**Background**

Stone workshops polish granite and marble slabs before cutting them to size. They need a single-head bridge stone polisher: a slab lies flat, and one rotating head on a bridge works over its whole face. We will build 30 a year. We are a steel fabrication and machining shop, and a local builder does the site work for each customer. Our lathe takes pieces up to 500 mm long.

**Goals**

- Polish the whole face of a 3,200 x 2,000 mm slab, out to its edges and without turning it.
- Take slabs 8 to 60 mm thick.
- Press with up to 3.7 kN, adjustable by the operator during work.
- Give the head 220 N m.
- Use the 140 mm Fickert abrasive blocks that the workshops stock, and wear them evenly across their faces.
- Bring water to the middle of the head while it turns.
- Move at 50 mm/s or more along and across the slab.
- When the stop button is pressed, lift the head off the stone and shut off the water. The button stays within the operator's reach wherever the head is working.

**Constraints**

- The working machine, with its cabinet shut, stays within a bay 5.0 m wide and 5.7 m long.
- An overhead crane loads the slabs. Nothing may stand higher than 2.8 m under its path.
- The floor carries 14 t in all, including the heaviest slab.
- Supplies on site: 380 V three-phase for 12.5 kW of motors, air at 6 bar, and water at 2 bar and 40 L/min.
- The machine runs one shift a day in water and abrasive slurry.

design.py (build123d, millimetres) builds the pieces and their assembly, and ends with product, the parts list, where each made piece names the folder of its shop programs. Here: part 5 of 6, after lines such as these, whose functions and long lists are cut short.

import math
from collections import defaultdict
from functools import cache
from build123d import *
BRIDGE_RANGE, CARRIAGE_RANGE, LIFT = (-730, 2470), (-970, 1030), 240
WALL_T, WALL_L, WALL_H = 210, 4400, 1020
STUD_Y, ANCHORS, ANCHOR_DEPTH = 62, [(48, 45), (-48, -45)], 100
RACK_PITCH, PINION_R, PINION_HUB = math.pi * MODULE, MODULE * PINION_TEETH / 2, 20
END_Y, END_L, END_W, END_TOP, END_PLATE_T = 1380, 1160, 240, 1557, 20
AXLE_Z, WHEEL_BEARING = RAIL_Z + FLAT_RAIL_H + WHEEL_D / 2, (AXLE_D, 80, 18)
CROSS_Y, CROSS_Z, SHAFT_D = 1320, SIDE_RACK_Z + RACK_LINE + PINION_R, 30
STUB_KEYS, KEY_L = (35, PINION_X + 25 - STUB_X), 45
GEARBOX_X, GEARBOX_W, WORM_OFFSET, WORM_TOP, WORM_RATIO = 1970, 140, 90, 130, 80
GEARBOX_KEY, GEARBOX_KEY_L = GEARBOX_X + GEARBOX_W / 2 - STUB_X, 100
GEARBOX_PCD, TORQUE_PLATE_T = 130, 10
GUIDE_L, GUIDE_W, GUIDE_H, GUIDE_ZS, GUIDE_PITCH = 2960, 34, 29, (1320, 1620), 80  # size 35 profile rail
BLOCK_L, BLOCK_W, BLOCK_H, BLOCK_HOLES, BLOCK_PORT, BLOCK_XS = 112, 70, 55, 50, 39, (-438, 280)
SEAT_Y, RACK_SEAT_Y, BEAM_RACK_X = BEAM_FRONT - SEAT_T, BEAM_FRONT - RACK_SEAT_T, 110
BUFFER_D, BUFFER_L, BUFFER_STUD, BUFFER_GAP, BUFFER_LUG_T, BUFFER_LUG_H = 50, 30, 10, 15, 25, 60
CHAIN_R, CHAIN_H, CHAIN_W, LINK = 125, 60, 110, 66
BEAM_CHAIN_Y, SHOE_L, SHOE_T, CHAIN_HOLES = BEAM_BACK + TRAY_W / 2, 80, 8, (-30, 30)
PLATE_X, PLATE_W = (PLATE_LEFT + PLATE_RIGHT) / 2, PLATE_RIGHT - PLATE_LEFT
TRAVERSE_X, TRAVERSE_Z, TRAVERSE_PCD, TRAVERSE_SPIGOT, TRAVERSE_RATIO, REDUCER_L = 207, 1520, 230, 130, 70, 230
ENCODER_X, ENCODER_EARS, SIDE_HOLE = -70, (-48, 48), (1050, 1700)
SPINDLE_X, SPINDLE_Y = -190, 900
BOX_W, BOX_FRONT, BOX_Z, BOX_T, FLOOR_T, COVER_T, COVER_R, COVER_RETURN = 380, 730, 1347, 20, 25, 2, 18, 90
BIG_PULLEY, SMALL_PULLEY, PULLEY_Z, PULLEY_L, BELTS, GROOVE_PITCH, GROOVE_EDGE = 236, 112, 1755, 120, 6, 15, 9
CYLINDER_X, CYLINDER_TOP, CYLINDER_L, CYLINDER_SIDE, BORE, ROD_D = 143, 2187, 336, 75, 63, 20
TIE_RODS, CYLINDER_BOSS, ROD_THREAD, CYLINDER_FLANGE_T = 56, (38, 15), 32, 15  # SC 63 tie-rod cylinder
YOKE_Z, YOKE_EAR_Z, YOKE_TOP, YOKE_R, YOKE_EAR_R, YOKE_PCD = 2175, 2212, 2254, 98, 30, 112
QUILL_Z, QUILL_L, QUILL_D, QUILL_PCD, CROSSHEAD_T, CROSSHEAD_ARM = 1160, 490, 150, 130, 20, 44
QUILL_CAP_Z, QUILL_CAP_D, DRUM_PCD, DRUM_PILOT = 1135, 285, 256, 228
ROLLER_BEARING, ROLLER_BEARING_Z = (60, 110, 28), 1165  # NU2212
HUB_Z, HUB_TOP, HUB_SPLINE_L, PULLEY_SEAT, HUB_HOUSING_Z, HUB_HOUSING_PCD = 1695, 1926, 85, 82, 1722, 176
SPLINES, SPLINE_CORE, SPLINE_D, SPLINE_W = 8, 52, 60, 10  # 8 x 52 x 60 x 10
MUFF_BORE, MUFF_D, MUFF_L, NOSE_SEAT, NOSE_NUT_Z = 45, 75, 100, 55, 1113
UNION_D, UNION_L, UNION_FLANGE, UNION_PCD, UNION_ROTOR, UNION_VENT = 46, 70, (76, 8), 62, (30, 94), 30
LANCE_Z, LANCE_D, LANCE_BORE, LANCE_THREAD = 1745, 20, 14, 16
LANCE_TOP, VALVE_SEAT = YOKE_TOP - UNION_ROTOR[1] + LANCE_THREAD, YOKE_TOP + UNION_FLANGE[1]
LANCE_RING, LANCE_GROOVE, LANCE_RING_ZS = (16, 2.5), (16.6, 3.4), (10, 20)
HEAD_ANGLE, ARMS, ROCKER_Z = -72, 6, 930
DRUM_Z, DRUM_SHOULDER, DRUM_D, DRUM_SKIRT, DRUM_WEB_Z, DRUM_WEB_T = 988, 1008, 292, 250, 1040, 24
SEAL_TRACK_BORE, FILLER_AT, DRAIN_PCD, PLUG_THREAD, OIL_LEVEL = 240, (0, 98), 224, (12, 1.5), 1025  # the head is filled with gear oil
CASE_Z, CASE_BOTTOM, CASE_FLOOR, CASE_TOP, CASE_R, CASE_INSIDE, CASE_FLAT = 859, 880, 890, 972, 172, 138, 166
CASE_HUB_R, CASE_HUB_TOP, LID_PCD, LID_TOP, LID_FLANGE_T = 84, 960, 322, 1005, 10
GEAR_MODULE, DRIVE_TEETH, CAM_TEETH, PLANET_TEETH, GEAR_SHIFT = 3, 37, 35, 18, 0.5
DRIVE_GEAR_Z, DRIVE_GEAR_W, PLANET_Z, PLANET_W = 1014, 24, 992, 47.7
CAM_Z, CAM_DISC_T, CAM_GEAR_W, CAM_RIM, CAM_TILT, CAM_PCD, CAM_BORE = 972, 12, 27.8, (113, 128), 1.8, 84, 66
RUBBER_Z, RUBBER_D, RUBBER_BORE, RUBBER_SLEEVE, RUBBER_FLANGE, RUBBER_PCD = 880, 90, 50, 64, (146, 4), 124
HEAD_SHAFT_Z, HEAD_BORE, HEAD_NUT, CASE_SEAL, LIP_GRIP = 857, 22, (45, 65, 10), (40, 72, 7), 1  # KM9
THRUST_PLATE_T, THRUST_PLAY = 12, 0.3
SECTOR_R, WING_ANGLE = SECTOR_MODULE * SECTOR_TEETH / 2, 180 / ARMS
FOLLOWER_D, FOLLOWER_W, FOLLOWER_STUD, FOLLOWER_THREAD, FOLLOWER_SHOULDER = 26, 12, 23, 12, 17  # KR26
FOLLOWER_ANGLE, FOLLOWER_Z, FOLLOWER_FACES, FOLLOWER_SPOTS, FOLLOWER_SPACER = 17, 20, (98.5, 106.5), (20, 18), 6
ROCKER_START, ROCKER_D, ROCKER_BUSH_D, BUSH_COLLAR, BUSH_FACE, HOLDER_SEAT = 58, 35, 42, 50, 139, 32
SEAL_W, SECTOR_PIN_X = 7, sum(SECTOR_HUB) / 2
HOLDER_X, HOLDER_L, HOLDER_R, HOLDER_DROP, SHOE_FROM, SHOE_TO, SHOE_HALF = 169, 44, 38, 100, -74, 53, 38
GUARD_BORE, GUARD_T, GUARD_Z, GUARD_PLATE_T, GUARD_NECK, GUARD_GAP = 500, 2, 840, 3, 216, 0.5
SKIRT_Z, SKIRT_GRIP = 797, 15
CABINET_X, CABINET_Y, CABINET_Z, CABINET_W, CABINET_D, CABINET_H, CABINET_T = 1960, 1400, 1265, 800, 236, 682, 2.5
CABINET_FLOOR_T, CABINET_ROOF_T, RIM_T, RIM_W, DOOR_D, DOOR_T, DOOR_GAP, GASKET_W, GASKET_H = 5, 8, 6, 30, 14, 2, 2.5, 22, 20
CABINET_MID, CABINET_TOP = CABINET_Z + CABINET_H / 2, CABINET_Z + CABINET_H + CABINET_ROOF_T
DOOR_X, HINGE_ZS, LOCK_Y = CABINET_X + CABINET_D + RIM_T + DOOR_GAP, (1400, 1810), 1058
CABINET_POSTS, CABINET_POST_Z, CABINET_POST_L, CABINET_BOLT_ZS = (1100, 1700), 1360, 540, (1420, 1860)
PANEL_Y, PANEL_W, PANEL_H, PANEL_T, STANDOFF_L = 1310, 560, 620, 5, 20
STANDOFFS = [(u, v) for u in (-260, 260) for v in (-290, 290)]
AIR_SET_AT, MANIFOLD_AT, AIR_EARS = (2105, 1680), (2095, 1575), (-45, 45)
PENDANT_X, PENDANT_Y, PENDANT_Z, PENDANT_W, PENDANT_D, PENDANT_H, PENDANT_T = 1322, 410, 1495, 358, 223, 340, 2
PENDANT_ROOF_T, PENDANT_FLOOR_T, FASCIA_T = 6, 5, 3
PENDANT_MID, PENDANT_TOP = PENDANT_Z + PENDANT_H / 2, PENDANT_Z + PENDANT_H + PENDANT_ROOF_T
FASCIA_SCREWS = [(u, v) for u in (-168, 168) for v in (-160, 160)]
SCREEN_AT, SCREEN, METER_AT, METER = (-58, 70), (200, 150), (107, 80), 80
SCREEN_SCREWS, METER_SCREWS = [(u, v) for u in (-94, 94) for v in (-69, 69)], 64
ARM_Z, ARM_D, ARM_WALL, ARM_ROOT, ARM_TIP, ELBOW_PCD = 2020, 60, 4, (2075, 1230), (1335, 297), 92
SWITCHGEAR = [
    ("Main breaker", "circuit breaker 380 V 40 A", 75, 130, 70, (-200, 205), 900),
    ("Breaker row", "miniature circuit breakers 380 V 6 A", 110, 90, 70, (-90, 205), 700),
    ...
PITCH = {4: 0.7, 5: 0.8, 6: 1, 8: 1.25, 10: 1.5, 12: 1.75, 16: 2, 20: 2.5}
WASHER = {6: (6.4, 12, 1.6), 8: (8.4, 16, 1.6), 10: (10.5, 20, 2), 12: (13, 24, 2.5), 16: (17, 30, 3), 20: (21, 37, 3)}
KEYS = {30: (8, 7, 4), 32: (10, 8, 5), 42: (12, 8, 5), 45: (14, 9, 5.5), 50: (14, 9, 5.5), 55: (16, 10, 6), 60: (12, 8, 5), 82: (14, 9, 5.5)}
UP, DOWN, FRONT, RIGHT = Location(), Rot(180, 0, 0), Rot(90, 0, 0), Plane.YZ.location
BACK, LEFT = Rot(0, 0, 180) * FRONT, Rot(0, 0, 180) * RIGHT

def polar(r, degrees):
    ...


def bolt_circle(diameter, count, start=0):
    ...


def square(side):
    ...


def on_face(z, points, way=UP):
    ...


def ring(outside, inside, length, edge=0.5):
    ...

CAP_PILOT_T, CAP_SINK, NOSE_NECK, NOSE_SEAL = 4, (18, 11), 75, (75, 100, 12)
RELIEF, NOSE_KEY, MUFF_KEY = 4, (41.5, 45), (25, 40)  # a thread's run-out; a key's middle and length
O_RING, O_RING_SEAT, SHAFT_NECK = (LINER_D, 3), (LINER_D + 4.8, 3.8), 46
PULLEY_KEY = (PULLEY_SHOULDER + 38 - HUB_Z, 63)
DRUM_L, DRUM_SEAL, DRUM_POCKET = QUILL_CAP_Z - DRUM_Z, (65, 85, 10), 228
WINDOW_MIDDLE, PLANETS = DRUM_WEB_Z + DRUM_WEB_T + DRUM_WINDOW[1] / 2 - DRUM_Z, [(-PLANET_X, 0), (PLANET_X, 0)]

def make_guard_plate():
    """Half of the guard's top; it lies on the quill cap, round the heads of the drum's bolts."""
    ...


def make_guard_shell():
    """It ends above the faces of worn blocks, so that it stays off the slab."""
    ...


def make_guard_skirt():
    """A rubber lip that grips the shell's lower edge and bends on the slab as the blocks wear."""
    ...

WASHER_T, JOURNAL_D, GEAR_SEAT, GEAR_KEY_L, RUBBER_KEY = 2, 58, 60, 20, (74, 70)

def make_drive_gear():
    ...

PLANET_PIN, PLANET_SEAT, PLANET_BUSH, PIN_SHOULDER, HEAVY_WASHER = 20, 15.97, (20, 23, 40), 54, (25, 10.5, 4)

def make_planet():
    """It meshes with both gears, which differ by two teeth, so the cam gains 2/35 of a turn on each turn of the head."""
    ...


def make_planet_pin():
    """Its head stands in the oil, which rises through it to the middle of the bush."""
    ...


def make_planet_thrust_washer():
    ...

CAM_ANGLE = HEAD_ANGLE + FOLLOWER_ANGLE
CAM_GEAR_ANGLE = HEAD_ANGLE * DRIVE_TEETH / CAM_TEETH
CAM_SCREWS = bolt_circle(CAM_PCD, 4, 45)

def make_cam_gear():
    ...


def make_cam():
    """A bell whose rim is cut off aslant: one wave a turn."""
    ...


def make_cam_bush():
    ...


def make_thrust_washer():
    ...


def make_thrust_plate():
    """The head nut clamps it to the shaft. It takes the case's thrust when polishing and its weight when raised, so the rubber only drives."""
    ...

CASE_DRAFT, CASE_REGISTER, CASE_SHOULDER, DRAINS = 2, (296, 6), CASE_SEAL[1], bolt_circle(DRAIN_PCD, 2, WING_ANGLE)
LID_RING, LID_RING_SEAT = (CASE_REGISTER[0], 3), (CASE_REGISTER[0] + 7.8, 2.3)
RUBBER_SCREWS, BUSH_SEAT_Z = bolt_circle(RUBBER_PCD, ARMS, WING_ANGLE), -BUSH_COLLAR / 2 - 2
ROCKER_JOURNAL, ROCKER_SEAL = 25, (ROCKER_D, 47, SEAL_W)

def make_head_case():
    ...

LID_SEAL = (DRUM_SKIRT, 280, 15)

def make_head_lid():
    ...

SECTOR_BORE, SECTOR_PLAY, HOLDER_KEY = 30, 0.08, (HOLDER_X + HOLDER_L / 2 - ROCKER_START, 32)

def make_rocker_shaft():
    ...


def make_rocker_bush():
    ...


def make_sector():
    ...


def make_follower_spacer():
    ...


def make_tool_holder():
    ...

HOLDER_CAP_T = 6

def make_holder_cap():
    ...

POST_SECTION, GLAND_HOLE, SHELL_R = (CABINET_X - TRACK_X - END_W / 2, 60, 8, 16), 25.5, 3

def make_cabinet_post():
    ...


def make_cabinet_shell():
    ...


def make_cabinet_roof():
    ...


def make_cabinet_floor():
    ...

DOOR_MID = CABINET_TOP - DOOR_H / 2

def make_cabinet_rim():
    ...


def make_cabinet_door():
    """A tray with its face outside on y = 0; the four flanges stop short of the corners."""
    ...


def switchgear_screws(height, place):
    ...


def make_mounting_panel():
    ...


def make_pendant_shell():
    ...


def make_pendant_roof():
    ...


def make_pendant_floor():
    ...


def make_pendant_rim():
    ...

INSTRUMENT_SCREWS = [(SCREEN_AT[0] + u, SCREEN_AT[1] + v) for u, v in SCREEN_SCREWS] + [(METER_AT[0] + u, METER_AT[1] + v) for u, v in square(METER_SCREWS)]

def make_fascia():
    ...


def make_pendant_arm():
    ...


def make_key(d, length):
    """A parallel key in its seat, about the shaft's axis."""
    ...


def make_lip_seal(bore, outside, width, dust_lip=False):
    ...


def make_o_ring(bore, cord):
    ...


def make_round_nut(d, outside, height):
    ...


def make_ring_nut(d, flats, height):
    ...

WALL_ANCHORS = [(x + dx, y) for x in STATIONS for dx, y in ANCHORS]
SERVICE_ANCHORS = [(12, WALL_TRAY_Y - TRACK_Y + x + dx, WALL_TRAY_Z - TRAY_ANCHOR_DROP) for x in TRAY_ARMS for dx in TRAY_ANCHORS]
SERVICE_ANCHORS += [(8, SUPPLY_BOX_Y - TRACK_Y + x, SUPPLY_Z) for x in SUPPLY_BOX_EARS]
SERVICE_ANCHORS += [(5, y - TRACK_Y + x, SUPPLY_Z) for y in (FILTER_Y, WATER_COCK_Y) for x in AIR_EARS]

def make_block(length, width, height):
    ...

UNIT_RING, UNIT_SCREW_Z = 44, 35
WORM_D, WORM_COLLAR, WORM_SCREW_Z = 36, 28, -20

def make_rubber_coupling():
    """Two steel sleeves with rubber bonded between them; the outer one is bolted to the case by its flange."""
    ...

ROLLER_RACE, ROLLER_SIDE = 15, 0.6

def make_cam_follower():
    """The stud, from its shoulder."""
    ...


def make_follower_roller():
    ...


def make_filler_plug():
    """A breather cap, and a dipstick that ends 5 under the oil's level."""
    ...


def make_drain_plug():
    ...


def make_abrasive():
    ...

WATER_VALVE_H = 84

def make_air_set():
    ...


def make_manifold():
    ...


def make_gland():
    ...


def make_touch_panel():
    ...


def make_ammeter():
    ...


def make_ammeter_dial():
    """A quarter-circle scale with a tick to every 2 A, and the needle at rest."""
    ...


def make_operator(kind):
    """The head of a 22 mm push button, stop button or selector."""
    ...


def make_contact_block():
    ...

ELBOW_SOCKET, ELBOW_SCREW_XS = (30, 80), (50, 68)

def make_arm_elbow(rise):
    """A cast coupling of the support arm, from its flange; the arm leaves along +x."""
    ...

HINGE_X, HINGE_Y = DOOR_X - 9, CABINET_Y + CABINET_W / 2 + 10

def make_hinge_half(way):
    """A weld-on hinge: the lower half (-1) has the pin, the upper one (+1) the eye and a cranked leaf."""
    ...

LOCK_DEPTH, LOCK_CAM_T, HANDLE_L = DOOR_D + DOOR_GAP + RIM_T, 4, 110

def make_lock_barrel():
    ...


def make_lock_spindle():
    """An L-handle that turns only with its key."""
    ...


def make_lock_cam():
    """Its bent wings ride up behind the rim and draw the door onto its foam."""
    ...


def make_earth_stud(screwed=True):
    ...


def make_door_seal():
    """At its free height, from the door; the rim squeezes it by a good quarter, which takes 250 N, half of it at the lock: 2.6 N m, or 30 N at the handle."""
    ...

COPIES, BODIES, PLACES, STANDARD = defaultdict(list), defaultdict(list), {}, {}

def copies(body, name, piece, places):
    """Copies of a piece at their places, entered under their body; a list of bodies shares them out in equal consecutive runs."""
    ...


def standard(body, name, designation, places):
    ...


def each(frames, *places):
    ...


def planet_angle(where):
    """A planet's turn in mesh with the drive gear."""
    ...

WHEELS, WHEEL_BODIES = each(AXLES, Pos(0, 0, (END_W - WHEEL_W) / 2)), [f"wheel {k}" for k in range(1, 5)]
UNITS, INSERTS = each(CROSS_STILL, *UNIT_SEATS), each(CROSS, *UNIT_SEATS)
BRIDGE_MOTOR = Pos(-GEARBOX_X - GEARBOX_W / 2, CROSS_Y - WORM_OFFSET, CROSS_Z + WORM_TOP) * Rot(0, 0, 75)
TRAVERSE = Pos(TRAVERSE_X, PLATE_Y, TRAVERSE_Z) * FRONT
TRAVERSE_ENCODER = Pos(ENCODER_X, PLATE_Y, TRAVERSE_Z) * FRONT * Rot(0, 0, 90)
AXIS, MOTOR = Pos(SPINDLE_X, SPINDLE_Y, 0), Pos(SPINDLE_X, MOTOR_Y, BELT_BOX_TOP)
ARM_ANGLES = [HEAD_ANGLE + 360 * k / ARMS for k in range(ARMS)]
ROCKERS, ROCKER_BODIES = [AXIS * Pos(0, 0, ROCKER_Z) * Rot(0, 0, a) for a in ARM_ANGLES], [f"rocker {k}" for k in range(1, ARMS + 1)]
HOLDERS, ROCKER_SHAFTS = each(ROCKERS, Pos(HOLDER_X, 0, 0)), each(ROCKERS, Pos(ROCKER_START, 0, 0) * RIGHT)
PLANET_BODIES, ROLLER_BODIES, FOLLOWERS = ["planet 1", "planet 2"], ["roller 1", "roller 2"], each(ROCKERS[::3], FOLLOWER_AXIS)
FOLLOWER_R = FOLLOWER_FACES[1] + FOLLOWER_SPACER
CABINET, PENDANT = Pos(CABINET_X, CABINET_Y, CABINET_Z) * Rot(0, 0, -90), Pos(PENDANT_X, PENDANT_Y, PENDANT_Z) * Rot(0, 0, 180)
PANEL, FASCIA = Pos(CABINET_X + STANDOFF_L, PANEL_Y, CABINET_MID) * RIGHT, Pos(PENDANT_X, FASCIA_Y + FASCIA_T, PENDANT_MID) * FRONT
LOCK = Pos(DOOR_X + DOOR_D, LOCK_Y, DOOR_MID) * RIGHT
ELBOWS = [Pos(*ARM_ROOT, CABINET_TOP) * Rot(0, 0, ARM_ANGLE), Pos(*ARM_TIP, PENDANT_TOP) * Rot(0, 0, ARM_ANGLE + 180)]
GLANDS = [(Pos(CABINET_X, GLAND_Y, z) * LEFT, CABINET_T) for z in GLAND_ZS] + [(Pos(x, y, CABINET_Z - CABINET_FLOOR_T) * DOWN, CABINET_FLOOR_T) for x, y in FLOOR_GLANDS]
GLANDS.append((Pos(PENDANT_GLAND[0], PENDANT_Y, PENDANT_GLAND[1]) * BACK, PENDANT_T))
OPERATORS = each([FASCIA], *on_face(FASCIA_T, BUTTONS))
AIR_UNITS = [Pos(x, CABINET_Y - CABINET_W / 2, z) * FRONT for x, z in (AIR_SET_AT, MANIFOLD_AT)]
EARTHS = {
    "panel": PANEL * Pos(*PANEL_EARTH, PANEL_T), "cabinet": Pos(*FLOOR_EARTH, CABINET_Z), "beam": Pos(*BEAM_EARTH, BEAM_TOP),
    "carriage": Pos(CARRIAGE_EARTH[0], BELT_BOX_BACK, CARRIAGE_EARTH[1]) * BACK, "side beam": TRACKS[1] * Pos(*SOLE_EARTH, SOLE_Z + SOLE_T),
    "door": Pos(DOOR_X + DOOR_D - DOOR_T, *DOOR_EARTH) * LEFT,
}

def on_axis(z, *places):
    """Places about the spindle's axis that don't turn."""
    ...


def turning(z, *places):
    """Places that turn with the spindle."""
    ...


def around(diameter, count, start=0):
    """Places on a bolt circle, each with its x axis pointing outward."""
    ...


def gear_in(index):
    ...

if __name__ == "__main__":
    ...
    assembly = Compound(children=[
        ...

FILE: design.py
        *copies("quill", "Filler plug", make_filler_plug(), on_axis(DRUM_WEB_Z + DRUM_WEB_T, Pos(FILLER_AT))),  # Filler plug
        *standard("quill", "Drum bolt", "ISO4017 M8x35", on_axis(QUILL_Z, *around(DRUM_PCD, 8, 22.5))),  # Drum bolt
        *copies("quill", "Guard plate", make_guard_plate(), on_axis(QUILL_Z, UP, Rot(0, 0, 180))),  # Guard plate
        *copies("quill", "Guard shell", make_guard_shell(), on_axis(GUARD_Z, UP, Rot(0, 0, 180))),  # Guard shell
        *copies("quill", "Guard skirt", make_guard_skirt(), on_axis(SKIRT_Z, UP, Rot(0, 0, 180))),  # Guard skirt
        *standard("quill", "Guard screw", "ISO4017 M8x16", on_axis(QUILL_Z + GUARD_PLATE_T, *around(DRUM_PCD, 4, 45))),  # Guard screw
        *copies("quill", "Drum seal", make_lip_seal(*DRUM_SEAL), on_axis(DRUM_WEB_Z + DRUM_WEB_T, DOWN)),  # Drum seal
        *copies("quill", "Planet pin", make_planet_pin(), on_axis(DRUM_WEB_Z - PIN_SHOULDER, *on_face(0, PLANETS))),  # Planet pin
        *copies("quill", "Planet thrust washer", make_planet_thrust_washer(), on_axis(PLANET_Z - WASHER_T, *on_face(0, PLANETS))),  # Planet thrust washer
        *copies("quill", "Planet washer", ring(*HEAVY_WASHER), on_axis(DRUM_WEB_Z + DRUM_WEB_T, *on_face(0, PLANETS))),  # Planet washer
        *standard("quill", "Planet nut", "ISO4032 M10", on_axis(DRUM_WEB_Z + DRUM_WEB_T, *on_face(HEAVY_WASHER[2], PLANETS))),  # Planet nut
        *copies(PLANET_BODIES, "Planet", make_planet(), on_axis(PLANET_Z, *(Pos(x, y) * Rot(0, 0, planet_angle(180 * (x < 0))) for x, y in PLANETS))),  # Planet
        *copies(PLANET_BODIES, "Planet bush", ring(PLANET_BUSH[1] + 0.04, PLANET_BUSH[0], PLANET_BUSH[2], 0.3), on_axis(PLANET_Z + (PLANET_W - PLANET_BUSH[2]) / 2, *on_face(0, PLANETS))),  # Planet bush
        *copies("spindle", "Gear key", make_key(GEAR_SEAT, GEAR_KEY_L), turning(DRIVE_GEAR_Z + DRIVE_GEAR_W / 2)),  # Gear key
        *copies("spindle", "Drive gear", make_drive_gear(), turning(DRIVE_GEAR_Z)),  # Drive gear
        *copies("spindle", "Thrust washer", make_thrust_washer(), turning(CAM_Z - WASHER_T) + turning(DRIVE_GEAR_Z - WASHER_T)),  # Thrust washer
        *copies("cam", "Cam", make_cam(), on_axis(CAM_Z, Rot(0, 0, CAM_ANGLE))),  # Cam
        *copies("cam", "Cam gear", make_cam_gear(), on_axis(CAM_Z + CAM_DISC_T, Rot(0, 0, CAM_GEAR_ANGLE))),  # Cam gear
        *copies("cam", "Cam bush", make_cam_bush(), on_axis(CAM_Z)),  # Cam bush
        *standard("cam", "Cam screw", "ISO4762 M6x20", on_axis(CAM_Z, *each([Rot(0, 0, CAM_ANGLE)], *on_face(0, CAM_SCREWS, DOWN)))),  # Cam screw
        *copies("spindle", "Coupling key", make_key(RUBBER_BORE, RUBBER_KEY[1]), turning(HEAD_SHAFT_Z + RUBBER_KEY[0])),  # Coupling key
        *copies("spindle", "Thrust plate", make_thrust_plate(), turning(RUBBER_Z)),  # Thrust plate
        *copies("spindle", "Rubber coupling", make_rubber_coupling(), turning(RUBBER_Z + THRUST_PLATE_T)),  # Rubber coupling
        *standard("spindle", "Coupling bolt", "ISO4017 M8x16", turning(CASE_HUB_TOP, *on_face(RUBBER_FLANGE[1], RUBBER_SCREWS))),  # Coupling bolt
        *copies("spindle", "Head nut", make_round_nut(*HEAD_NUT), turning(RUBBER_Z, DOWN)),  # Head nut
        *copies("spindle", "Head case", make_head_case(), turning(ROCKER_Z)),  # Head case
        *copies("spindle", "Case seal", make_lip_seal(CASE_SEAL[0] - LIP_GRIP, *CASE_SEAL[1:]), turning(CASE_Z + 1)),  # Case seal
        *copies("spindle", "Drain plug", make_drain_plug(), turning(CASE_BOTTOM, *on_face(0, DRAINS, DOWN))),  # Drain plug
        *copies("spindle", "Head lid", make_head_lid(), turning(CASE_TOP)),  # Head lid
        *copies("spindle", "Lid O-ring", make_o_ring(*LID_RING), turning(CASE_TOP - LID_RING_SEAT[1] / 2)),  # Lid O-ring
        *copies("spindle", "Lid seal", make_lip_seal(*LID_SEAL, dust_lip=True), turning(LID_TOP, DOWN)),  # Lid seal
        *standard("spindle", "Lid screw", "ISO4762 M8x25", turning(CASE_TOP + LID_FLANGE_T, *around(LID_PCD, ARMS, WING_ANGLE))),  # Lid screw
        *copies("spindle", "Rocker bush", make_rocker_bush(), each(ROCKERS, Pos(CASE_FLAT - SEAL_W, 0, 0) * LEFT)),  # Rocker bush
        *copies("spindle", "Rocker seal", make_lip_seal(*ROCKER_SEAL), each(ROCKERS, Pos(CASE_FLAT, 0, 0) * LEFT)),  # Rocker seal
        *copies(ROCKER_BODIES, "Rocker shaft", make_rocker_shaft(), ROCKER_SHAFTS),  # Rocker shaft
        *copies(ROCKER_BODIES, "Sector", make_sector(), ROCKERS),  # Sector
        *copies(ROCKER_BODIES, "Sector pin", ring(8.04, 5, 60), each(ROCKERS, Pos(SECTOR_PIN_X, 0, -30))),  # Sector pin
        *copies(ROCKER_BODIES[::3], "Cam follower", make_cam_follower(), each(FOLLOWERS, Pos(0, 0, FOLLOWER_R))),  # Cam follower
        *copies(ROLLER_BODIES, "Follower roller", make_follower_roller(), each(FOLLOWERS, Pos(0, 0, FOLLOWER_R + ROLLER_SIDE))),  # Follower roller
        *copies(ROCKER_BODIES[::3], "Follower spacer", make_follower_spacer(), each(FOLLOWERS, Pos(0, 0, FOLLOWER_FACES[1]))),  # Follower spacer
        *standard(ROCKER_BODIES[::3], "Follower nut", "ISO4032 M10x1", each(FOLLOWERS, Pos(0, 0, FOLLOWER_FACES[0]) * DOWN)),  # Follower nut
        *copies(ROCKER_BODIES, "Holder key", make_key(HOLDER_SEAT, HOLDER_KEY[1]), each(ROCKER_SHAFTS, Pos(0, 0, HOLDER_KEY[0]))),  # Holder key
        *copies(ROCKER_BODIES, "Tool holder", make_tool_holder(), HOLDERS),  # Tool holder
        *copies(ROCKER_BODIES, "Holder cap", make_holder_cap(), each(HOLDERS, Pos(HOLDER_L, 0, 0) * RIGHT)),  # Holder cap
        *standard(ROCKER_BODIES, "Holder bolt", "ISO4017 M12x25", each(HOLDERS, Pos(HOLDER_L + HOLDER_CAP_T, 0, 0) * RIGHT)),  # Holder bolt
        *copies(ROCKER_BODIES, "Abrasive block", make_abrasive(), HOLDERS),  # Abrasive block
        *copies("bridge", "Cabinet post", make_cabinet_post(), [Pos(CABINET_X - POST_SECTION[0] / 2, y, CABINET_POST_Z) for y in CABINET_POSTS]),  # Cabinet post
        *copies("bridge", "Cabinet shell", make_cabinet_shell(), [CABINET]),  # Cabinet shell
        *copies("bridge", "Cabinet roof", make_cabinet_roof(), [CABINET * Pos(0, 0, CABINET_H)]),  # Cabinet roof
        *copies("bridge", "Cabinet floor", make_cabinet_floor(), [CABINET * Pos(0, 0, -CABINET_FLOOR_T)]),  # Cabinet floor
        *copies("bridge", "Cabinet rim", make_cabinet_rim(), [Pos(CABINET_X + CABINET_D, CABINET_Y, DOOR_MID) * RIGHT]),  # Cabinet rim
        *standard("bridge", "Cabinet washer", "ISO7089 M8", [Pos(CABINET_X + CABINET_T, y, z) * RIGHT for y in CABINET_POSTS for z in CABINET_BOLT_ZS]),  # Cabinet washer
        *standard("bridge", "Cabinet bolt", "ISO4017 M8x12", [Pos(CABINET_X + CABINET_T + WASHER[8][2], y, z) * RIGHT for y in CABINET_POSTS for z in CABINET_BOLT_ZS]),  # Cabinet bolt
        *copies("bridge", "Hinge pin", make_hinge_half(-1), [Pos(HINGE_X, HINGE_Y, z) for z in HINGE_ZS]),  # Hinge pin
        *copies("door", "Hinge eye", make_hinge_half(1), [Pos(HINGE_X, HINGE_Y, z) for z in HINGE_ZS]),  # Hinge eye
        *copies("door", "Cabinet door", make_cabinet_door(), [Pos(DOOR_X + DOOR_D, CABINET_Y, DOOR_MID) * Rot(0, 0, 90)]),  # Cabinet door
        *copies("door", "Door seal", make_door_seal(), [Pos(DOOR_X + DOOR_D - DOOR_T, CABINET_Y, DOOR_MID) * LEFT]),  # Door seal
        *copies("door", "Door earth stud", make_earth_stud(screwed=False), [EARTHS["door"]]),  # Door earth stud
        *copies("door", "Lock barrel", make_lock_barrel(), [LOCK]),  # Lock barrel
        *copies("door", "Lock nut", make_ring_nut(22, 27, 5), [LOCK * Pos(0, 0, -DOOR_T) * DOWN]),  # Lock nut
        *copies("lock", "Lock spindle", make_lock_spindle(), [LOCK]),  # Lock spindle
        *copies("lock", "Lock cam", make_lock_cam(), [LOCK * Pos(0, 0, -LOCK_DEPTH - LOCK_CAM_T)]),  # Lock cam
        *standard("lock", "Lock screw", "ISO4762 M6x12", [LOCK * Pos(0, 0, -LOCK_DEPTH - LOCK_CAM_T) * DOWN]),  # Lock screw
        *standard("bridge", "Standoff", "STANDOFF M6x20", each([PANEL], *on_face(-STANDOFF_L, STANDOFFS))),  # Standoff
        *copies("bridge", "Mounting panel", make_mounting_panel(), [PANEL]),  # Mounting panel
        *copies(["bridge", "bridge", "bridge", "carriage", "frame"], "Earth stud", make_earth_stud(), [*EARTHS.values()][:-1]),  # Earth stud
        *standard("bridge", "Panel screw", "ISO4762 M6x16", each([PANEL], *on_face(PANEL_T, STANDOFFS))),  # Panel screw
        *gear_in(0),  # Main breaker
        *gear_in(1),  # Breaker row
        *gear_in(2),  # Power supply
        *gear_in(3),  # Safety relay
        *gear_in(4),  # Line contactor
        *gear_in(5),  # Bridge inverter
        *gear_in(6),  # Traverse inverter
        *gear_in(7),  # Spindle starter
        *gear_in(8),  # Controller
        *gear_in(9),  # Terminal strip
        *gear_in(10),  # Current transformer
        *standard("bridge", "Switchgear screw", "ISO4762 M5x8", each([PANEL], *on_face(PANEL_T + 3, [screw for _, _, _, height, _, place, _ in SWITCHGEAR for screw in switchgear_screws(height, place)]))),  # Switchgear screw
        *copies("bridge", "Cable gland", make_gland(), [at for at, _ in GLANDS]),  # Cable gland
        *copies("bridge", "Gland nut", make_ring_nut(25, 30, 6), [at * Pos(0, 0, -t) * DOWN for at, t in GLANDS]),  # Gland nut
        *copies("bridge", "Air set", make_air_set(), AIR_UNITS[:1]),  # Air set
        *copies("bridge", "Switch manifold", make_manifold(), AIR_UNITS[1:]),  # Switch manifold
        *standard("bridge", "Air unit screw", "ISO4762 M5x12", each(AIR_UNITS, *on_face(3, [(x, 0) for x in AIR_EARS]))),  # Air unit screw
        *standard("bridge", "Air unit nut", "ISO4032 M5", each(AIR_UNITS, *on_face(-CABINET_T, [(x, 0) for x in AIR_EARS], DOWN))),  # Air unit nut
        *copies("bridge", "Root elbow", make_arm_elbow(ARM_Z - CABINET_TOP), ELBOWS[:1]),  # Root elbow
        *copies("bridge", "Pendant elbow", make_arm_elbow(ARM_Z - PENDANT_TOP), ELBOWS[1:]),  # Pendant elbow
        *standard("bridge", "Elbow screw", "ISO4762 M6x16", [at * Pos(x, y, -t) * DOWN for at, t in zip(ELBOWS, (CABINET_ROOF_T, PENDANT_ROOF_T)) for x, y in bolt_circle(ELBOW_PCD, 4, 45)]),  # Elbow screw
        *copies("bridge", "Pendant arm", make_pendant_arm(), [ELBOWS[0] * Pos(ELBOW_SOCKET[0], 0, ARM_Z - CABINET_TOP) * RIGHT]),  # Pendant arm
        *standard("bridge", "Arm set screw", "ISO4026 M8x10", [at * Pos(x, 0, ARM_Z + ARM_D / 2 + 10 - top) for at, top in zip(ELBOWS, (CABINET_TOP, PENDANT_TOP)) for x in ELBOW_SCREW_XS]),  # Arm set screw
        *copies("bridge", "Pendant shell", make_pendant_shell(), [PENDANT]),  # Pendant shell
        *copies("bridge", "Pendant roof", make_pendant_roof(), [PENDANT * Pos(0, 0, PENDANT_H)]),  # Pendant roof
        *copies("bridge", "Pendant floor", make_pendant_floor(), [PENDANT * Pos(0, 0, -PENDANT_FLOOR_T)]),  # Pendant floor
        *copies("bridge", "Pendant rim", make_pendant_rim(), [FASCIA * Pos(0, 0, -RIM_T)]),  # Pendant rim
        *copies("bridge", "Fascia", make_fascia(), [FASCIA]),  # Fascia
        *standard("bridge", "Fascia screw", "ISO7380 M5x8", each([FASCIA], *on_face(FASCIA_T, FASCIA_SCREWS))),  # Fascia screw
        *copies("bridge", "Touch panel", make_touch_panel(), [FASCIA * Pos(*SCREEN_AT, FASCIA_T)]),  # Touch panel
        *copies("bridge", "Display", make_block(154, 92, 1.5), [FASCIA * Pos(*SCREEN_AT, FASCIA_T) * Pos(0, 4, 7)]),  # Display
        *copies("bridge", "Ammeter", make_ammeter(), [FASCIA * Pos(*METER_AT, FASCIA_T)]),  # Ammeter
        *copies("bridge", "Ammeter dial", make_ammeter_dial(), [FASCIA * Pos(*METER_AT, FASCIA_T + 9)]),  # Ammeter dial
        *standard("bridge", "Instrument screw", "ISO4762 M4x8", each([FASCIA], *on_face(0, INSTRUMENT_SCREWS, DOWN))),  # Instrument screw
        *copies("bridge", "Stop button", make_operator("stop"), OPERATORS[:1]),  # Stop button
        *copies("bridge", "Green button", make_operator("push"), [OPERATORS[1], *OPERATORS[5:7]]),  # Green button
        *copies("bridge", "Selector", make_operator("selector"), OPERATORS[2:4]),  # Selector
        *copies("bridge", "Red button", make_operator("push"), OPERATORS[4:5]),  # Red button
        *copies("bridge", "White button", make_operator("push"), OPERATORS[7:]),  # White button
        *copies("bridge", "Contact block", make_contact_block(), each(OPERATORS, Pos(0, 0, -FASCIA_T))),  # Contact block
    ])


    # ------------------------------------------------------------ What each piece is

    PALE, ORANGE, DEEP_ORANGE, BRIGHT, DARK = "#d3d5cb paint", "#ee7a00 paint", "#d9540a paint", "steel", "blackened steel"
    MILD, SHEET, C45, ALLOY, IRON = "mild steel S235", "steel DC01", "steel C45", "alloy steel 42CrMo4", "cast iron"

    def made(material, finish, names):
        return {name: {"folder": name.lower().replace(" ", "_"), "material": material, "finish": finish} for name in names.split(", ")}

    def bought(what, material, grams, finish, *threads):
        return {"bought": what, "material": material, "grams": grams, "finish": finish, **({"threads": list(threads)} if threads else {})}

    def thread(male, d, start, end, pitch=None):
        """Its ends are points, or heights on the piece's axis."""
        start, end = ([*at] if isinstance(at, tuple) else [0, 0, at] for at in (start, end))
        return {"male": male, "d": d, "pitch": pitch or PITCH[d], "from": start, "to": end}

    def tapped_in(d, points, start, end):
        return [thread(False, d, (x, y, start), (x, y, end)) for x, y in points]

    def bearing(name, what, grams):
        return {f"{name} inner": bought(what, "steel", grams // 3, BRIGHT), f"{name} outer": bought(what, "steel", 2 * grams // 3, BRIGHT)}

    def seal(sizes, grams):
        return bought("radial shaft seal {} x {} x {}".format(*sizes), "rubber NBR", grams, "black rubber")

    def key(d, length):
        width, height, _ = KEYS[d]
        return bought(f"parallel key DIN 6885 A {width} x {height} x {length}", "steel", round(width * height * length * 0.0073), BRIGHT)

    def round_nut(size, d, pitch, height, grams):
        return bought(f"self-locking round nut {size} M{d} x {pitch}", "steel", grams, DARK, thread(False, d, 0, height, pitch))

    def operator(what, colour):
        return bought(f"{what}, 22 mm", "PA6", 30, f"{colour} plastic", thread(True, 22, 0, -16, 1))

    def arm_elbow(what, grams, rise):
        return bought(what, "aluminium A356", grams, "aluminium", *tapped_in(6, bolt_circle(ELBOW_PCD, 4, 45), 0, 12),
                      *tapped_in(8, [(x, 0) for x in ELBOW_SCREW_XS], rise + 37, rise + ARM_D / 2))

    CONCRETE, BLUE, BLACK = "#b0b0b0 paint", "#1f5f8f paint", "black plastic"
    TOP_ANCHORS = tapped_in(20, WALL_ANCHORS, WALL_H, WALL_H - ANCHOR_DEPTH)
    SIDE_ANCHORS = [thread(False, d, (x, -WALL_T / 2, z), (x, 70 - WALL_T / 2, z)) for d, x, z in SERVICE_ANCHORS]
    BRIDGE_DRIVE, TRAVERSE_DRIVE = f"worm gearbox {WORM_RATIO}:1 with brake motor 380 V 0.75 kW 1400 rpm", f"cycloidal reducer {TRAVERSE_RATIO}:1 with brake motor 380 V 0.75 kW 1400 rpm"
    MAIN_MOTOR, CYLINDER = "three-phase motor 380 V 11 kW 970 rpm, IEC 160L B5", f"air cylinder {BORE} x {LIFT}, 10 bar, with magnetic piston and extended rod"
    GUIDE, UNIT, VALVE = "profile rail guide, size 35, with sealed blocks", "flanged ball bearing unit UCF206", "water valve with solenoid 24 V and shut-off cock"
    WALL_CHAIN_KIT, BEAM_CHAIN_KIT = (f"cable drag chain 45 x 90, R{CHAIN_R}, {length} m, with steel end brackets" for length in (2.2, 2.0))
    HOLLOW_ENCODER, SHAFT_ENCODER = "hollow-shaft encoder 24 V 1024 pulses, with slit clamp collar", "shaft encoder 24 V 1024 pulses"
    TOUCH, METER_KIT, LOCK_KIT = "touch panel 7 inch 24 V, with brass inserts", "panel ammeter 30 A for a 1 A transformer, with brass inserts", "quarter-turn cabinet lock with key-locking L-handle"
    FOLLOWER, UNION = "needle cam follower KR26", "flanged rotary union M20 x 1.5 for water, 10 bar, with face seal and two ball bearings"
    SWITCH, SHOE_THREADS = "inductive limit switch M18 24 V", tapped_in(6, [(0, y) for y in CHAIN_HOLES], 0, -SHOE_T)

    pieces = {
        **made(MILD, PALE, "Levelling pad, Sole, Web tube, Trough, Rib, Track end, Buffer hood, Tray arm, Wall tray, Beam tray, Inner cheek, Drive cheek, "
               "Cabinet cheek, Saddle plate, Window plate, Cross tube, Shaft coupling, Torque plate, Gearbox post, Bottom flange, Top flange, Beam web, Switch lug, "
               "Bulkhead, Beam cap, Beam foot, Guide seat, Rack seat, Beam frame, Buffer lug, Cabinet post, Cabinet roof, Cabinet floor, Cabinet rim, "
               "Pendant arm, Pendant roof, Pendant floor, Pendant rim, Tank seat"),
        **made(SHEET, PALE, "Cabinet shell, Cabinet door, Pendant shell"),
        **made(MILD, ORANGE, "Carriage plate, Carriage frame, Carriage hood, Carriage pan, Box side, Box floor, Deck, Belt box side, Valve side, Belt box front, "
               "Belt box back, Belt box roof, Motor plate, Chain bracket, Box flange"),
        **made(SHEET, ORANGE, "Front cover, Drip tray, Drip tray end, Belt hatch"),
        **made(MILD, "zinc steel", "Switch dog, Keeper, Mounting panel, Crosshead, Cylinder flange, Quill cap"),
        **made(MILD, DARK, "Axle spacer, Bearing spacer, Quill spacer, Cylinder hanger, Hub housing, Bellows clamp, Follower spacer"),
        **made(C45, BRIGHT, "Hexagon rail, Flat rail, Side rack, Beam rack, Grooved wheel, Plain wheel, Axle, Drive stub, Idle stub, Muff, Nose flange"),
        **made(ALLOY, BRIGHT, "Pinion, Spline hub, Drive gear, Cam gear, Planet, Planet pin, Cam, Sector, Rocker shaft, Spindle, Spline shaft"),
        **made(ALLOY, "nickel", "Head shaft"),
        **made(C45, "chrome", "Quill, Seal track"),
        **made(MILD, DEEP_ORANGE, "Holder cap"),
        **made(IRON, DEEP_ORANGE, "Head drum, Head lid, Head case"),
        **made("ductile iron", DEEP_ORANGE, "Tool holder"),
        **made(IRON, "#46464b paint", "Quill housing, Column"),
        **made(IRON, DARK, "Spindle pulley, Motor pulley"),
        **made(IRON, "#c4c7cb paint", "Yoke"),
        **made("aluminium 5052-H32", "aluminium", "Fascia"),
        **made("phosphor bronze", "bronze", "Cam bush, Rocker bush, Thrust washer, Thrust plate, Planet thrust washer"),
        **made("stainless steel 304", "stainless steel", "Water lance, Water liner, Guard plate, Guard shell"),
        **made("acetal (POM)", "#d3d5cb plastic", "Hexagon scraper, Flat scraper, Encoder pinion"),
        **STANDARD,
        "Left wall": bought("concrete wall with anchor sockets, cast on site", "concrete", 2262000, CONCRETE, *TOP_ANCHORS),
        "Right wall": bought("concrete service wall with anchor sockets, cast on site", "concrete", 2262000, CONCRETE, *TOP_ANCHORS, *SIDE_ANCHORS),
        "Pier": bought("concrete pier, cast on site", "concrete", 852000, CONCRETE),
        "Table top": bought("reinforced concrete table top, cast on site", "concrete", 1229000, "#9c9c9c paint"),
        "Slab": {**bought("granite slab", "stone", 346000, "#b09aa0 paint"), "prop": True},
        "Pleated bellows left": bought("pleated way cover with end flanges, 1095 long", "fabric", 2600, "#c2c3c1 plastic"),
        "Pleated bellows right": bought("pleated way cover with end flanges, 1253 long", "fabric", 2800, "#c2c3c1 plastic"),
        "Boot": bought("round fabric bellows 150 to 185, for a stroke of 240", "fabric", 600, "black rubber"),
        "Upper boot clip": bought("fabric boot cuff with worm-drive clip 190", "fabric", 110, "stainless steel"),
        "Lower boot clip": bought("fabric boot cuff with worm-drive clip 155", "fabric", 90, "stainless steel"),
        "Cable drag chain long": bought(WALL_CHAIN_KIT, "PA6-GF30", 3500, BLACK),
        "Cabinet chain shoe": bought(WALL_CHAIN_KIT, "steel", 1000, DARK, *SHOE_THREADS),
        "Cable drag chain short": bought(BEAM_CHAIN_KIT, "PA6-GF30", 3200, BLACK),
        "Carriage chain shoe": bought(BEAM_CHAIN_KIT, "steel", 1000, DARK, *SHOE_THREADS),
        # A drive's rated 8 kN presses a buffer with 4 MPa, and shortens it by a seventh
        **{name: bought("polyurethane buffer 50 x 30, 90 Shore A, with M10 stud", "TPU", 100, "black rubber", thread(True, 10, 0, -BUFFER_STUD)) for name in ("Track buffer", "Beam buffer")},
        **{name: bought(SWITCH, "brass", 80, "nickel", thread(True, 18, 0, -20, 1)) for name in ("Bridge limit switch", "Carriage limit switch")},
        **bearing("Wheel bearing", "ball bearing 6208-2RS", 370),
        **bearing("Hub bearing", "ball bearing 6016-2RS", 860),
        **bearing("Roller bearing", "cylindrical roller bearing NU2212", 1200),
        **bearing("Thrust bearing", "double-row angular contact ball bearing 3212-2RS", 1350),
        "Bearing unit": bought(UNIT, IRON, 850, DARK),
        "Bearing insert": bought(UNIT, "steel", 240, BRIGHT, thread(False, 6, (-UNIT_RING / 2, 0, UNIT_SCREW_Z), (-SHAFT_D / 2, 0, UNIT_SCREW_Z))),
        "Guide rail": bought(GUIDE, "steel", 18600, BRIGHT),
        "Guide block": bought(GUIDE, "steel", 1450, BRIGHT, *tapped_in(8, square(BLOCK_HOLES), BLOCK_H, BLOCK_H - 13),
                              thread(False, 6, (BLOCK_L / 2, 0, BLOCK_PORT), (BLOCK_L / 2 - 9, 0, BLOCK_PORT))),
        "Worm gearbox": bought(BRIDGE_DRIVE, "aluminium A380", 8500, "#c9ccd2 paint", *tapped_in(10, bolt_circle(GEARBOX_PCD, 4, 45), 0, 20),
                               *tapped_in(6, [(x, 0) for x in ENCODER_EARS], GEARBOX_W, GEARBOX_W - 16)),
        "Worm wheel": bought(BRIDGE_DRIVE, "phosphor bronze", 5000, "bronze", thread(False, 8, (-24, 0, WORM_SCREW_Z), (-SHAFT_D / 2, 0, WORM_SCREW_Z))),
        "Bridge motor": bought(BRIDGE_DRIVE, "aluminium A380", 10500, "#c9ccd2 paint"),
        "Bridge rotor": bought(BRIDGE_DRIVE, "steel", 5500, BRIGHT),
        "Traverse reducer": bought(TRAVERSE_DRIVE, IRON, 26000, BLUE),
        "Traverse output": bought(TRAVERSE_DRIVE, "steel", 7000, BRIGHT),
        "Traverse motor": bought(TRAVERSE_DRIVE, "aluminium A380", 9500, BLUE),
        "Traverse rotor": bought(TRAVERSE_DRIVE, "steel", 5000, "#5f93c4 paint"),
        "Spindle motor": bought(MAIN_MOTOR, IRON, 100000, "#3d5560 paint"),
        "Spindle rotor": bought(MAIN_MOTOR, "steel", 42000, BRIGHT),
        "Bridge encoder": bought(HOLLOW_ENCODER, "aluminium", 300, BLACK),
        "Bridge encoder hub": bought(HOLLOW_ENCODER, "steel", 120, BRIGHT),
        "Traverse encoder": bought(SHAFT_ENCODER, "aluminium", 320, BLACK),
        "Traverse encoder shaft": bought(SHAFT_ENCODER, "steel", 200, BRIGHT),
        "Lift cylinder": bought(CYLINDER, "aluminium", 2100, "aluminium", *tapped_in(8, square(TIE_RODS), CYLINDER_L, CYLINDER_L - 14)),
        "Piston rod": bought(CYLINDER, "steel", 1500, "chrome", thread(True, 16, -2, -ROD_THREAD, 1.5)),
        "Head-up switch": bought("reed switch 24 V with band clip", "PA6", 25, BLACK),
        "Belt": bought("cogged wedge belt XPA 1450", "rubber EPDM", 160, "black rubber"),
        "Stub key": key(SHAFT_D, KEY_L),
        "Gearbox key": key(SHAFT_D, GEARBOX_KEY_L),
        "Pulley key": key(PULLEY_SEAT, PULLEY_KEY[1]),
        "Nose key": key(NOSE_SEAT, NOSE_KEY[1]),
        "Muff key": key(MUFF_BORE, MUFF_KEY[1]),
        "Gear key": key(GEAR_SEAT, GEAR_KEY_L),
        "Coupling key": key(RUBBER_BORE, RUBBER_KEY[1]),
        "Holder key": key(HOLDER_SEAT, HOLDER_KEY[1]),
        "Bearing nut": round_nut("KM12", 60, 2, 11, 170),
        "Nose nut": round_nut("KM10", 50, 1.5, 11, 140),
        "Head nut": round_nut("KM9", HEAD_NUT[0], 1.5, HEAD_NUT[2], 120),
        "Quill wiper": seal((QUILL_D, QUILL_D + 14, 9), 30),
        "Nose seal": seal(NOSE_SEAL, 45),
        "Drum seal": seal(DRUM_SEAL, 30),
        "Lid seal": bought("radial shaft seal {} x {} x {} with dust lip".format(*LID_SEAL), "rubber NBR", 190, "black rubber"),
        "Case seal": seal(CASE_SEAL, 30),
        "V-ring": bought(f"V-ring VA-{SPLINE_D}", "rubber NBR", 8, "black rubber"),
        "Rocker seal": seal(ROCKER_SEAL, 6),
        "Water O-ring": {"bought": "ORING {}x{}".format(*O_RING)},
        "Lid O-ring": {"bought": "ORING {}x{}".format(*LID_RING)},
        "Lance O-ring": {"bought": "ORING {}x{}".format(*LANCE_RING)},
        "Drip tray seal": bought("bonded seal M10", "steel", 1, "zinc steel"),
        "Muff set screw": bought("dog-point set screw ISO 4028 M10 x 20", "steel", 9, DARK, thread(True, 10, 0, -15)),
        "Lance screw": bought("dog-point set screw ISO 4028 M8 x 16 with locking patch", "stainless steel", 5, "stainless steel", thread(True, 8, 0, -12)),
        "Filler plug": bought("breather plug M12 x 1.5 with dipstick", "brass", 40, "brass", thread(True, PLUG_THREAD[0], 0, -10, PLUG_THREAD[1])),
        "Drain plug": bought("magnetic screw plug M12 x 1.5 with seal", "steel", 12, "zinc steel", thread(True, PLUG_THREAD[0], 0, -10, PLUG_THREAD[1])),
        "Planet washer": bought("heavy washer DIN 7349 10.5 x 25 x 4", "steel", 12, "zinc steel"),
        "Sector pin": bought("slotted spring pin ISO 8752 8 x 60", "spring steel", 14, DARK),
        "Planet bush": bought("wrapped bronze bush {} x {} x {}".format(*PLANET_BUSH), "phosphor bronze", 35, "bronze"),
        "Rubber coupling": bought("bonded rubber torsion bush 50 x 90 in oil-resistant NBR, with flanged steel sleeve", "steel", 1900, DARK),
        "Cam follower": bought(FOLLOWER, "steel", 32, BRIGHT, thread(True, 10, FOLLOWER_THREAD - FOLLOWER_STUD, -FOLLOWER_STUD, 1)),
        "Follower roller": bought(FOLLOWER, "steel", 30, BRIGHT),
        "Abrasive block": bought("Fickert 140 abrasive block", "magnesite-bonded grit", 620, "#cf5a1c paint"),
        "Rotary water joint": bought(UNION, "brass", 800, "nickel", thread(False, LANCE_D, UNION_FLANGE[1], UNION_FLANGE[1] - LANCE_THREAD, 1.5)),
        "Union rotor": bought(UNION, "stainless steel", 280, "stainless steel", thread(False, LANCE_D, -UNION_ROTOR[1], LANCE_THREAD - UNION_ROTOR[1], 1.5)),
        "Water valve": bought(VALVE, "brass", 1100, "#2b3038 paint", thread(True, LANCE_D, 0, -14, 1.5), thread(False, LANCE_D, WATER_VALVE_H, WATER_VALVE_H - 16, 1.5)),
        "Valve handle": bought(VALVE, "PA6", 10, "#b0123a plastic"),
        "Hose elbow": bought("swivel hose elbow M20 x 1.5, 19 mm tail", "brass", 240, "nickel", thread(True, LANCE_D, 0, -14, 1.5)),
        "Oil cup": bought("drip-feed oil cup 100 ml", "aluminium", 160, "#d8d8dc paint", thread(True, 10, 0, -10)),
        "Oil elbow": bought("swivel elbow M8 for 6 mm tube", "brass", 28, DARK, thread(True, 8, 0, -7)),
        "Block elbow": bought("swivel elbow M6 for 6 mm tube", "brass", 25, DARK, thread(True, 6, 0, -7)),
        "Spline oiler": bought("swivel elbow M8 with drip nozzle", "brass", 35, DARK, thread(True, 8, 0, -7)),
        "Oil tee": bought("tee for 6 mm tube on a blind M8 stud", "brass", 45, DARK, thread(True, 8, 0, -7)),
        "Grease nipple": bought("grease nipple M10", "steel", 9, "zinc steel", thread(True, 10, 0, -8)),
        "Lift valve": bought("dual-pressure 5/2 solenoid valve 24 V 3 W with counter-pressure regulator, pilot check valve and throttles", "aluminium", 700, BLACK),
        "Filter regulator": bought("filter regulator 6 bar with gauge and lockable shut-off", "aluminium", 560, "#8e918c paint"),
        "Water cock": bought("wall-mounted ball cock G3/4 with strainer", "brass", 850, "nickel"),
        "Air set": bought("relieving regulator 0 to 6 bar with gauge", "aluminium", 560, "#8e918c paint"),
        "Air tank": bought("air tank 10 L, 11 bar, with check valve at its inlet and drain cock", "steel", 6000, PALE),
        "Guard skirt": bought("push-on rubber edge strip for 2 mm sheet, with 38 mm lip, 0.8 m", "rubber EPDM", 200, "black rubber"),
        "Switch manifold": bought("manifold with air pressure switch and water flow switch 24 V", "brass", 1100, "#6f736c paint"),
        "Junction box": bought("junction box IP65 with terminals 24 V", "PC", 320, "#b9bcbe plastic"),
        "Supply box": bought("lockable isolator 380 V 40 A in a box IP65 with earth bar", "PC", 1700, "#b9bcbe plastic"),
        **{name: bought(rating, "PA6", grams, "#aeb2b4 plastic") for name, rating, *_, grams in SWITCHGEAR},
        "Earth stud": bought("earth stud M6 with toothed lock washer, ring lug and two nuts", "brass", 12, "brass", thread(True, 6, 0, -5)),
        "Door earth stud": bought("weld-on earth stud M6 with toothed lock washer, ring lug and two nuts", "steel", 11, "copper"),
        "Cable clip": bought("rubber-lined P-clip 24 x 15", "steel", 16, "zinc steel"),
        "Side grommet": bought("split rubber grommet 20 x 5", "rubber EPDM", 8, "black rubber"),
        "Hood grommet": bought("rubber grommet 10 x 5", "rubber NBR", 1, "black rubber"),
        "Cable gland": bought("cable gland M25 x 1.5 with sealing insert", "PA6", 14, BLACK, thread(True, 25, 0, -12, 1.5)),
        "Gland nut": bought("lock nut M25 x 1.5", "PA6", 2, BLACK, thread(False, 25, 0, 6, 1.5)),
        "Hinge pin": bought("weld-on lift-off hinge 80 mm, lower half with pin", "steel", 100, PALE),
        "Hinge eye": bought("weld-on lift-off hinge 80 mm, upper half", "steel", 80, PALE),
        "Door seal": bought(f"self-adhesive soft foam gasket {GASKET_W} x {GASKET_H}, 4 kPa at a quarter's squeeze", "foam", 120, "black rubber"),
        "Lock barrel": bought(LOCK_KIT, "zinc", 40, "chrome", thread(True, 22, 0, -18, 1.5)),
        "Lock spindle": bought(LOCK_KIT, "zinc", 220, "chrome", thread(False, 6, -LOCK_DEPTH - LOCK_CAM_T + 0.3, 14 - LOCK_DEPTH - LOCK_CAM_T)),
        "Lock cam": bought(LOCK_KIT, "steel", 45, "zinc steel"),
        "Lock nut": bought("lock nut M22 x 1.5", "steel", 10, "zinc steel", thread(False, 22, 0, 5, 1.5)),
        "Root elbow": arm_elbow("support arm base elbow for 60 mm tube", 1100, ARM_Z - CABINET_TOP),
        "Pendant elbow": arm_elbow("support arm housing coupling for 60 mm tube", 2300, ARM_Z - PENDANT_TOP),
        "Touch panel": bought(TOUCH, "ABS", 600, "#50566a plastic", *tapped_in(4, SCREEN_SCREWS, 0, 6.5)),
        "Display": bought(TOUCH, "glass", 55, "#66e0ff plastic"),
        "Ammeter": bought(METER_KIT, "ABS", 170, "#33384a plastic", *tapped_in(4, square(METER_SCREWS), 0, 7)),
        "Ammeter dial": bought(METER_KIT, "acrylic", 11, "#dfe2f4 plastic"),
        "Stop button": operator("latching emergency stop button", "#e0303c"),
        "Green button": operator("green push button", "#3f9a78"),
        "Red button": operator("red push button", "#e0483c"),
        "White button": operator("white push button", "#d8d0d0"),
        "Selector": operator("selector switch", "black"),
        "Contact block": bought("contact block 24 V 6 A with ring nut", "PA6", 40, BLACK, thread(False, 22, 0, -14, 1)),
    }
    pieces["Planet pin"]["threads"] = [thread(True, 10, PIN_SHOULDER + DRUM_WEB_T + 2, PIN_SHOULDER + DRUM_WEB_T + 13.5)]
    pieces["Water lance"]["threads"] = [thread(True, LANCE_D, LANCE_TOP - LANCE_Z, LANCE_TOP - LANCE_Z - LANCE_THREAD - 2, 1.5)]
    for name in ("Levelling stud", "Push screw", "Push screw nut", "Anchor bolt", "Stud lock nut", "Levelling nut", "Drip tray bolt", "Drip tray nut"):
        pieces[name]["finish"] = DARK
    pieces["Block screw"]["finish"], pieces["Holder bolt"]["finish"] = ORANGE, DEEP_ORANGE

    # ------------------------------------------------------------ Joins

    def named(names):
        """The copies that a list of names stands for: a piece's name means all its copies, "Rib 2/4" the second quarter of them."""
        found = []
        for name in names.split(", "):
            piece, _, share = name.rpartition(" ")
            if "/" in share:
                (k, parts), count = map(int, share.split("/")), len(COPIES[piece])
                found += COPIES[piece][(k - 1) * count // parts:k * count // parts]
            else:
                found += COPIES[name] if name in COPIES else [name]
        return found

    def joined(kind, first, second):
        """Shares the copies of one list out among those of the other."""
        first, second = named(first), named(second)
        count = max(len(first), len(second))
        return [[first[k * len(first) // count], second[k * len(second) // count], kind] for k in range(count)]

    def welded(first, *others):
        return [join for other in others for join in joined("weld", first, other)]

    # Set screws, and all screws and nuts in the quill and the head, go in with threadlocker; the water's threads with sealant.
    joins = [
        # The table top is grouted on its piers
        *joined("rests", "Table top", "Pier"), *joined("rests", "Slab", "Table top"),
        *welded("Web tube", "Sole", "Trough", "Rib", "Track end"), *welded("Sole", "Rib", "Track end"), *welded("Trough", "Rib", "Track end"),
        *welded("Wall tray", "Tray arm"),
        *welded("Saddle plate", "Inner cheek", "Drive cheek, Cabinet cheek", "Window plate"), *welded("Window plate", "Inner cheek", "Drive cheek, Cabinet cheek"),
        *welded("Saddle plate-2", "Tank seat"), *welded("Guard plate", "Guard shell"),
        *welded("Cabinet cheek", "Cabinet post"), *welded("Cross tube", "Shaft coupling"),
        *(join for web in COPIES["Beam web"] for join in welded(web, "Bottom flange", "Top flange", "Bulkhead", "Beam cap", "Beam foot")),
        *welded("Bottom flange", "Bulkhead"), *welded("Top flange", "Switch lug"),
        *welded("Beam web-1", "Guide seat", "Rack seat", "Beam frame", "Buffer lug"), *welded("Beam web-2", "Beam tray"),
        *welded("Carriage plate", "Carriage frame", "Carriage hood", "Carriage pan", "Box side", "Box floor", "Deck"),
        *welded("Carriage frame", "Carriage hood", "Carriage pan"), *welded("Box side", "Box floor", "Deck"),
        *welded("Box flange", "Carriage plate", "Box side"), *welded("Drip tray", "Drip tray end"),
        *welded("Deck", "Belt box side", "Valve side", "Belt box front", "Belt box back"), *welded("Belt box back", "Belt box side", "Valve side", "Chain bracket"),
        *welded("Belt box front", "Belt box side", "Valve side"),
        *welded("Cabinet shell", "Cabinet roof", "Cabinet floor", "Cabinet rim", "Hinge pin"), *welded("Cabinet door", "Hinge eye", "Door earth stud"),
        *welded("Pendant shell", "Pendant roof", "Pendant floor", "Pendant rim"),
        *joined("glue", "Door seal, Display, Ammeter dial", "Cabinet door, Touch panel, Ammeter"),
        *joined("clamp", "Head-up switch", "Lift cylinder-2"), *joined("clamp", "Bridge encoder hub", "Drive stub"),
        *joined("sew", "Boot", "Upper boot clip, Lower boot clip"), *joined("clamp", "Upper boot clip", "Quill housing"), *joined("clamp", "Lower boot clip", "Quill"),
    ]
    for inner, outer in (
        ("Wheel bearing outer", "Grooved wheel, Plain wheel"), ("Foot dowel", "Saddle plate"), ("Standoff", "Cabinet shell"), ("Quill wiper", "Quill housing"),
        ("Spline hub", "Hub bearing inner"), ("Spindle", "Roller bearing inner"), ("Spindle", "Thrust bearing inner"), ("Nose seal", "Quill cap"),
        ("Drum seal", "Head drum"), ("Planet bush", "Planet"), ("Head shaft", "Drive gear"), ("Cam bush", "Cam gear"),
        ("Lid seal", "Head lid"), ("Rocker bush", "Head case"), ("Rocker seal", "Head case"), ("Sector pin", "Sector"),
        ("Head drum", "Seal track"), ("Guard skirt", "Guard shell"), ("Water O-ring", "Head shaft"), ("Case seal", "Head case"), ("Spline shaft", "V-ring"), ("Roof dowel", "Belt box side, Valve side"),
        ("Hub bearing outer-1", "Hub housing"), ("Abrasive block", "Tool holder"), ("Side grommet", "Box side-2"), ("Hood grommet", "Carriage hood"),
    ):
        joins += joined("press", inner, outer)

    # ------------------------------------------------------------ Motion

    def hinge(name, on, place, axis, **words):
        return {"name": name, "type": "hinge", "on": on, "moves": name, "at": [*place.position], "axis": axis, **words}

    def slide(name, on, moves, at, axis, travel):
        return {"name": name, "type": "slide", "on": on, "moves": moves, "at": at, "axis": axis, "range": [*travel]}

    def couple(follows, drive, first, second, **words):
        return {"follows": follows, "drive": drive, "between": [first, second], **words}

    X, Y, Z, ROCK, PINION_TURN = [1, 0, 0], [0, 1, 0], [0, 0, 1], 8, math.degrees(1 / PINION_R)
    joints = [
        slide("bridge", "frame", "bridge", [0, END_Y, AXLE_Z], Y, BRIDGE_RANGE) | {"lifts_off": True},
        slide("carriage", "bridge", "carriage", [PLATE_X, SEAT_Y, sum(GUIDE_ZS) / 2], X, CARRIAGE_RANGE),
        # The head lands on the slab, or on the table, before the stroke ends; the rest of the stroke makes up for worn blocks.
        slide("lift", "carriage", "quill", [SPINDLE_X, SPINDLE_Y, BOX_Z], Z, (-LIFT, 0)),
        hinge("spindle", "quill", AXIS * Pos(0, 0, ROLLER_BEARING_Z), Z),
        *(hinge(name, "bridge", place, X) for name, place in zip(WHEEL_BODIES, WHEELS)),
        hinge("cross shaft", "bridge", UNITS[0], X),
        hinge("bridge rotor", "bridge", BRIDGE_MOTOR, Z),
        hinge("traverse pinion", "carriage", TRAVERSE, Y),
        hinge("traverse rotor", "carriage", TRAVERSE * Pos(0, 0, REDUCER_L), Y),
        hinge("encoder pinion", "carriage", TRAVERSE_ENCODER, Y),
        hinge("hub", "carriage", AXIS * Pos(0, 0, PULLEY_Z), Z),
        hinge("spindle rotor", "carriage", MOTOR, Z),
        hinge("lance", "carriage", AXIS * Pos(0, 0, YOKE_EAR_Z), Z),
        *(hinge(name, "quill", AXIS * Pos(x, y, PLANET_Z), Z) for name, (x, y) in zip(PLANET_BODIES, PLANETS)),
        hinge("cam", "quill", AXIS * Pos(0, 0, CAM_Z), Z),
        *(hinge(name, "spindle", place * Pos(CASE_INSIDE, 0, 0), [*polar(1, a), 0], range=[-ROCK, ROCK]) for name, place, a in zip(ROCKER_BODIES, ROCKERS, ARM_ANGLES)),
        *(hinge(name, on, place * Pos(0, 0, FOLLOWER_R), [*Plane(place).z_dir]) for name, on, place in zip(ROLLER_BODIES, ROCKER_BODIES[::3], FOLLOWERS)),
        hinge("door", "bridge", Pos(HINGE_X, HINGE_Y, DOOR_MID), Z, range=[0, 200], after={"lock": 90}, holds_by="hand"),
        hinge("lock", "door", LOCK, X, holds_by=["Lock cam-1", "Cabinet rim-1"]),
    ]
    couples = [
        couple("cross shaft", "bridge", "Pinion-1", "Side rack-1", ratio=-PINION_TURN),
        couple("bridge rotor", "cross shaft", "Bridge rotor-1", "Worm wheel-1", ratio=WORM_RATIO, unit=True),
        *(couple(name, "bridge", wheel_copy, rail, friction=True) for name, (wheel_copy, rail, _) in zip(WHEEL_BODIES, joined("", "Grooved wheel, Plain wheel", "Hexagon rail, Flat rail"))),
        couple("traverse pinion", "carriage", "Pinion-3", "Beam rack-1", ratio=PINION_TURN),
        couple("traverse rotor", "traverse pinion", "Traverse rotor-1", "Traverse output-1", ratio=-TRAVERSE_RATIO, unit=True),
        couple("encoder pinion", "carriage", "Encoder pinion-1", "Beam rack-1", ratio=PINION_TURN),
        couple("hub", "spindle", "Spline hub-1", "Spline shaft-1", ratio=1),
        couple("lance", "spindle", "Water lance-1", "Lance screw-1", ratio=1),
        couple("spindle rotor", "hub", "Motor pulley-1", "Spindle pulley-1", belt="Belt-1"),
        *(couple(name, "spindle", planet, "Drive gear-1", ratio=-DRIVE_TEETH / PLANET_TEETH) for name, planet in zip(PLANET_BODIES, COPIES["Planet"])),
        couple("cam", "planet 1", "Cam gear-1", "Planet-1", ratio=-PLANET_TEETH / CAM_TEETH),
        *(couple(f"rocker {k}", f"rocker {k - 1}", f"Sector-{k}", f"Sector-{k - 1}", ratio=-1) for k in range(2, ARMS + 1)),
    ]

    # ------------------------------------------------------------ Order of assembly

    WAYS = {"+x": (1, 0, 0), "-x": (-1, 0, 0), "+y": (0, 1, 0), "-y": (0, -1, 0), "+z": (0, 0, 1), "-z": (0, 0, -1)}

    def put(names, way="+z", travel=300):
        """One step for each name: the copies come from one side of the machine."""
        return [{"put": named(name), "from": [*WAYS[way]], "travel": travel} for name in names.split(", ")]

    def together(names, way="+z", travel=300):
        return [{"put": named(names), "from": [*WAYS[way]], "travel": travel}]

    def fit(names, *moves):
        """Each copy comes in along moves in its own frame; a number is a move along its own axis."""
        steps = []
        for name in names.split(", "):
            by_path = defaultdict(list)
            for copy in named(name):
                turn = Location((0, 0, 0), PLACES[copy].orientation)
                by_path[tuple(tuple(round(n, 3) for n in (turn * Pos(move if isinstance(move, tuple) else (0, 0, move))).position) for move in moves or [60])].append(copy)
            steps += [{"put": group, "path": [[*move] for move in path]} for path, group in by_path.items()]
        return steps

    def along(names, *path):
        return [{"put": named(names), "path": [[*move] for move in path]}]

    def aside(name, *steps):
        return [{"group": name, "steps": [step for some in steps for step in some]}]

    def side_beam(k, rail, outboard):
        name = f"side beam {k}"
        return aside(
            name, put(f"Sole-{k}, Web tube-{k}, Trough-{k}"), fit(f"Rib {k}/2", (80, 0, 0)), fit(f"Track end {k}/2", -60), fit(f"Track buffer {k}/2", 20, (0, 100, 0)),
            put(f"{rail}, {rail} screw"), put(f"Side rack-{k}"), put(f"Side rack screw {k}/2", outboard),
        ) + put(f"@{name}")
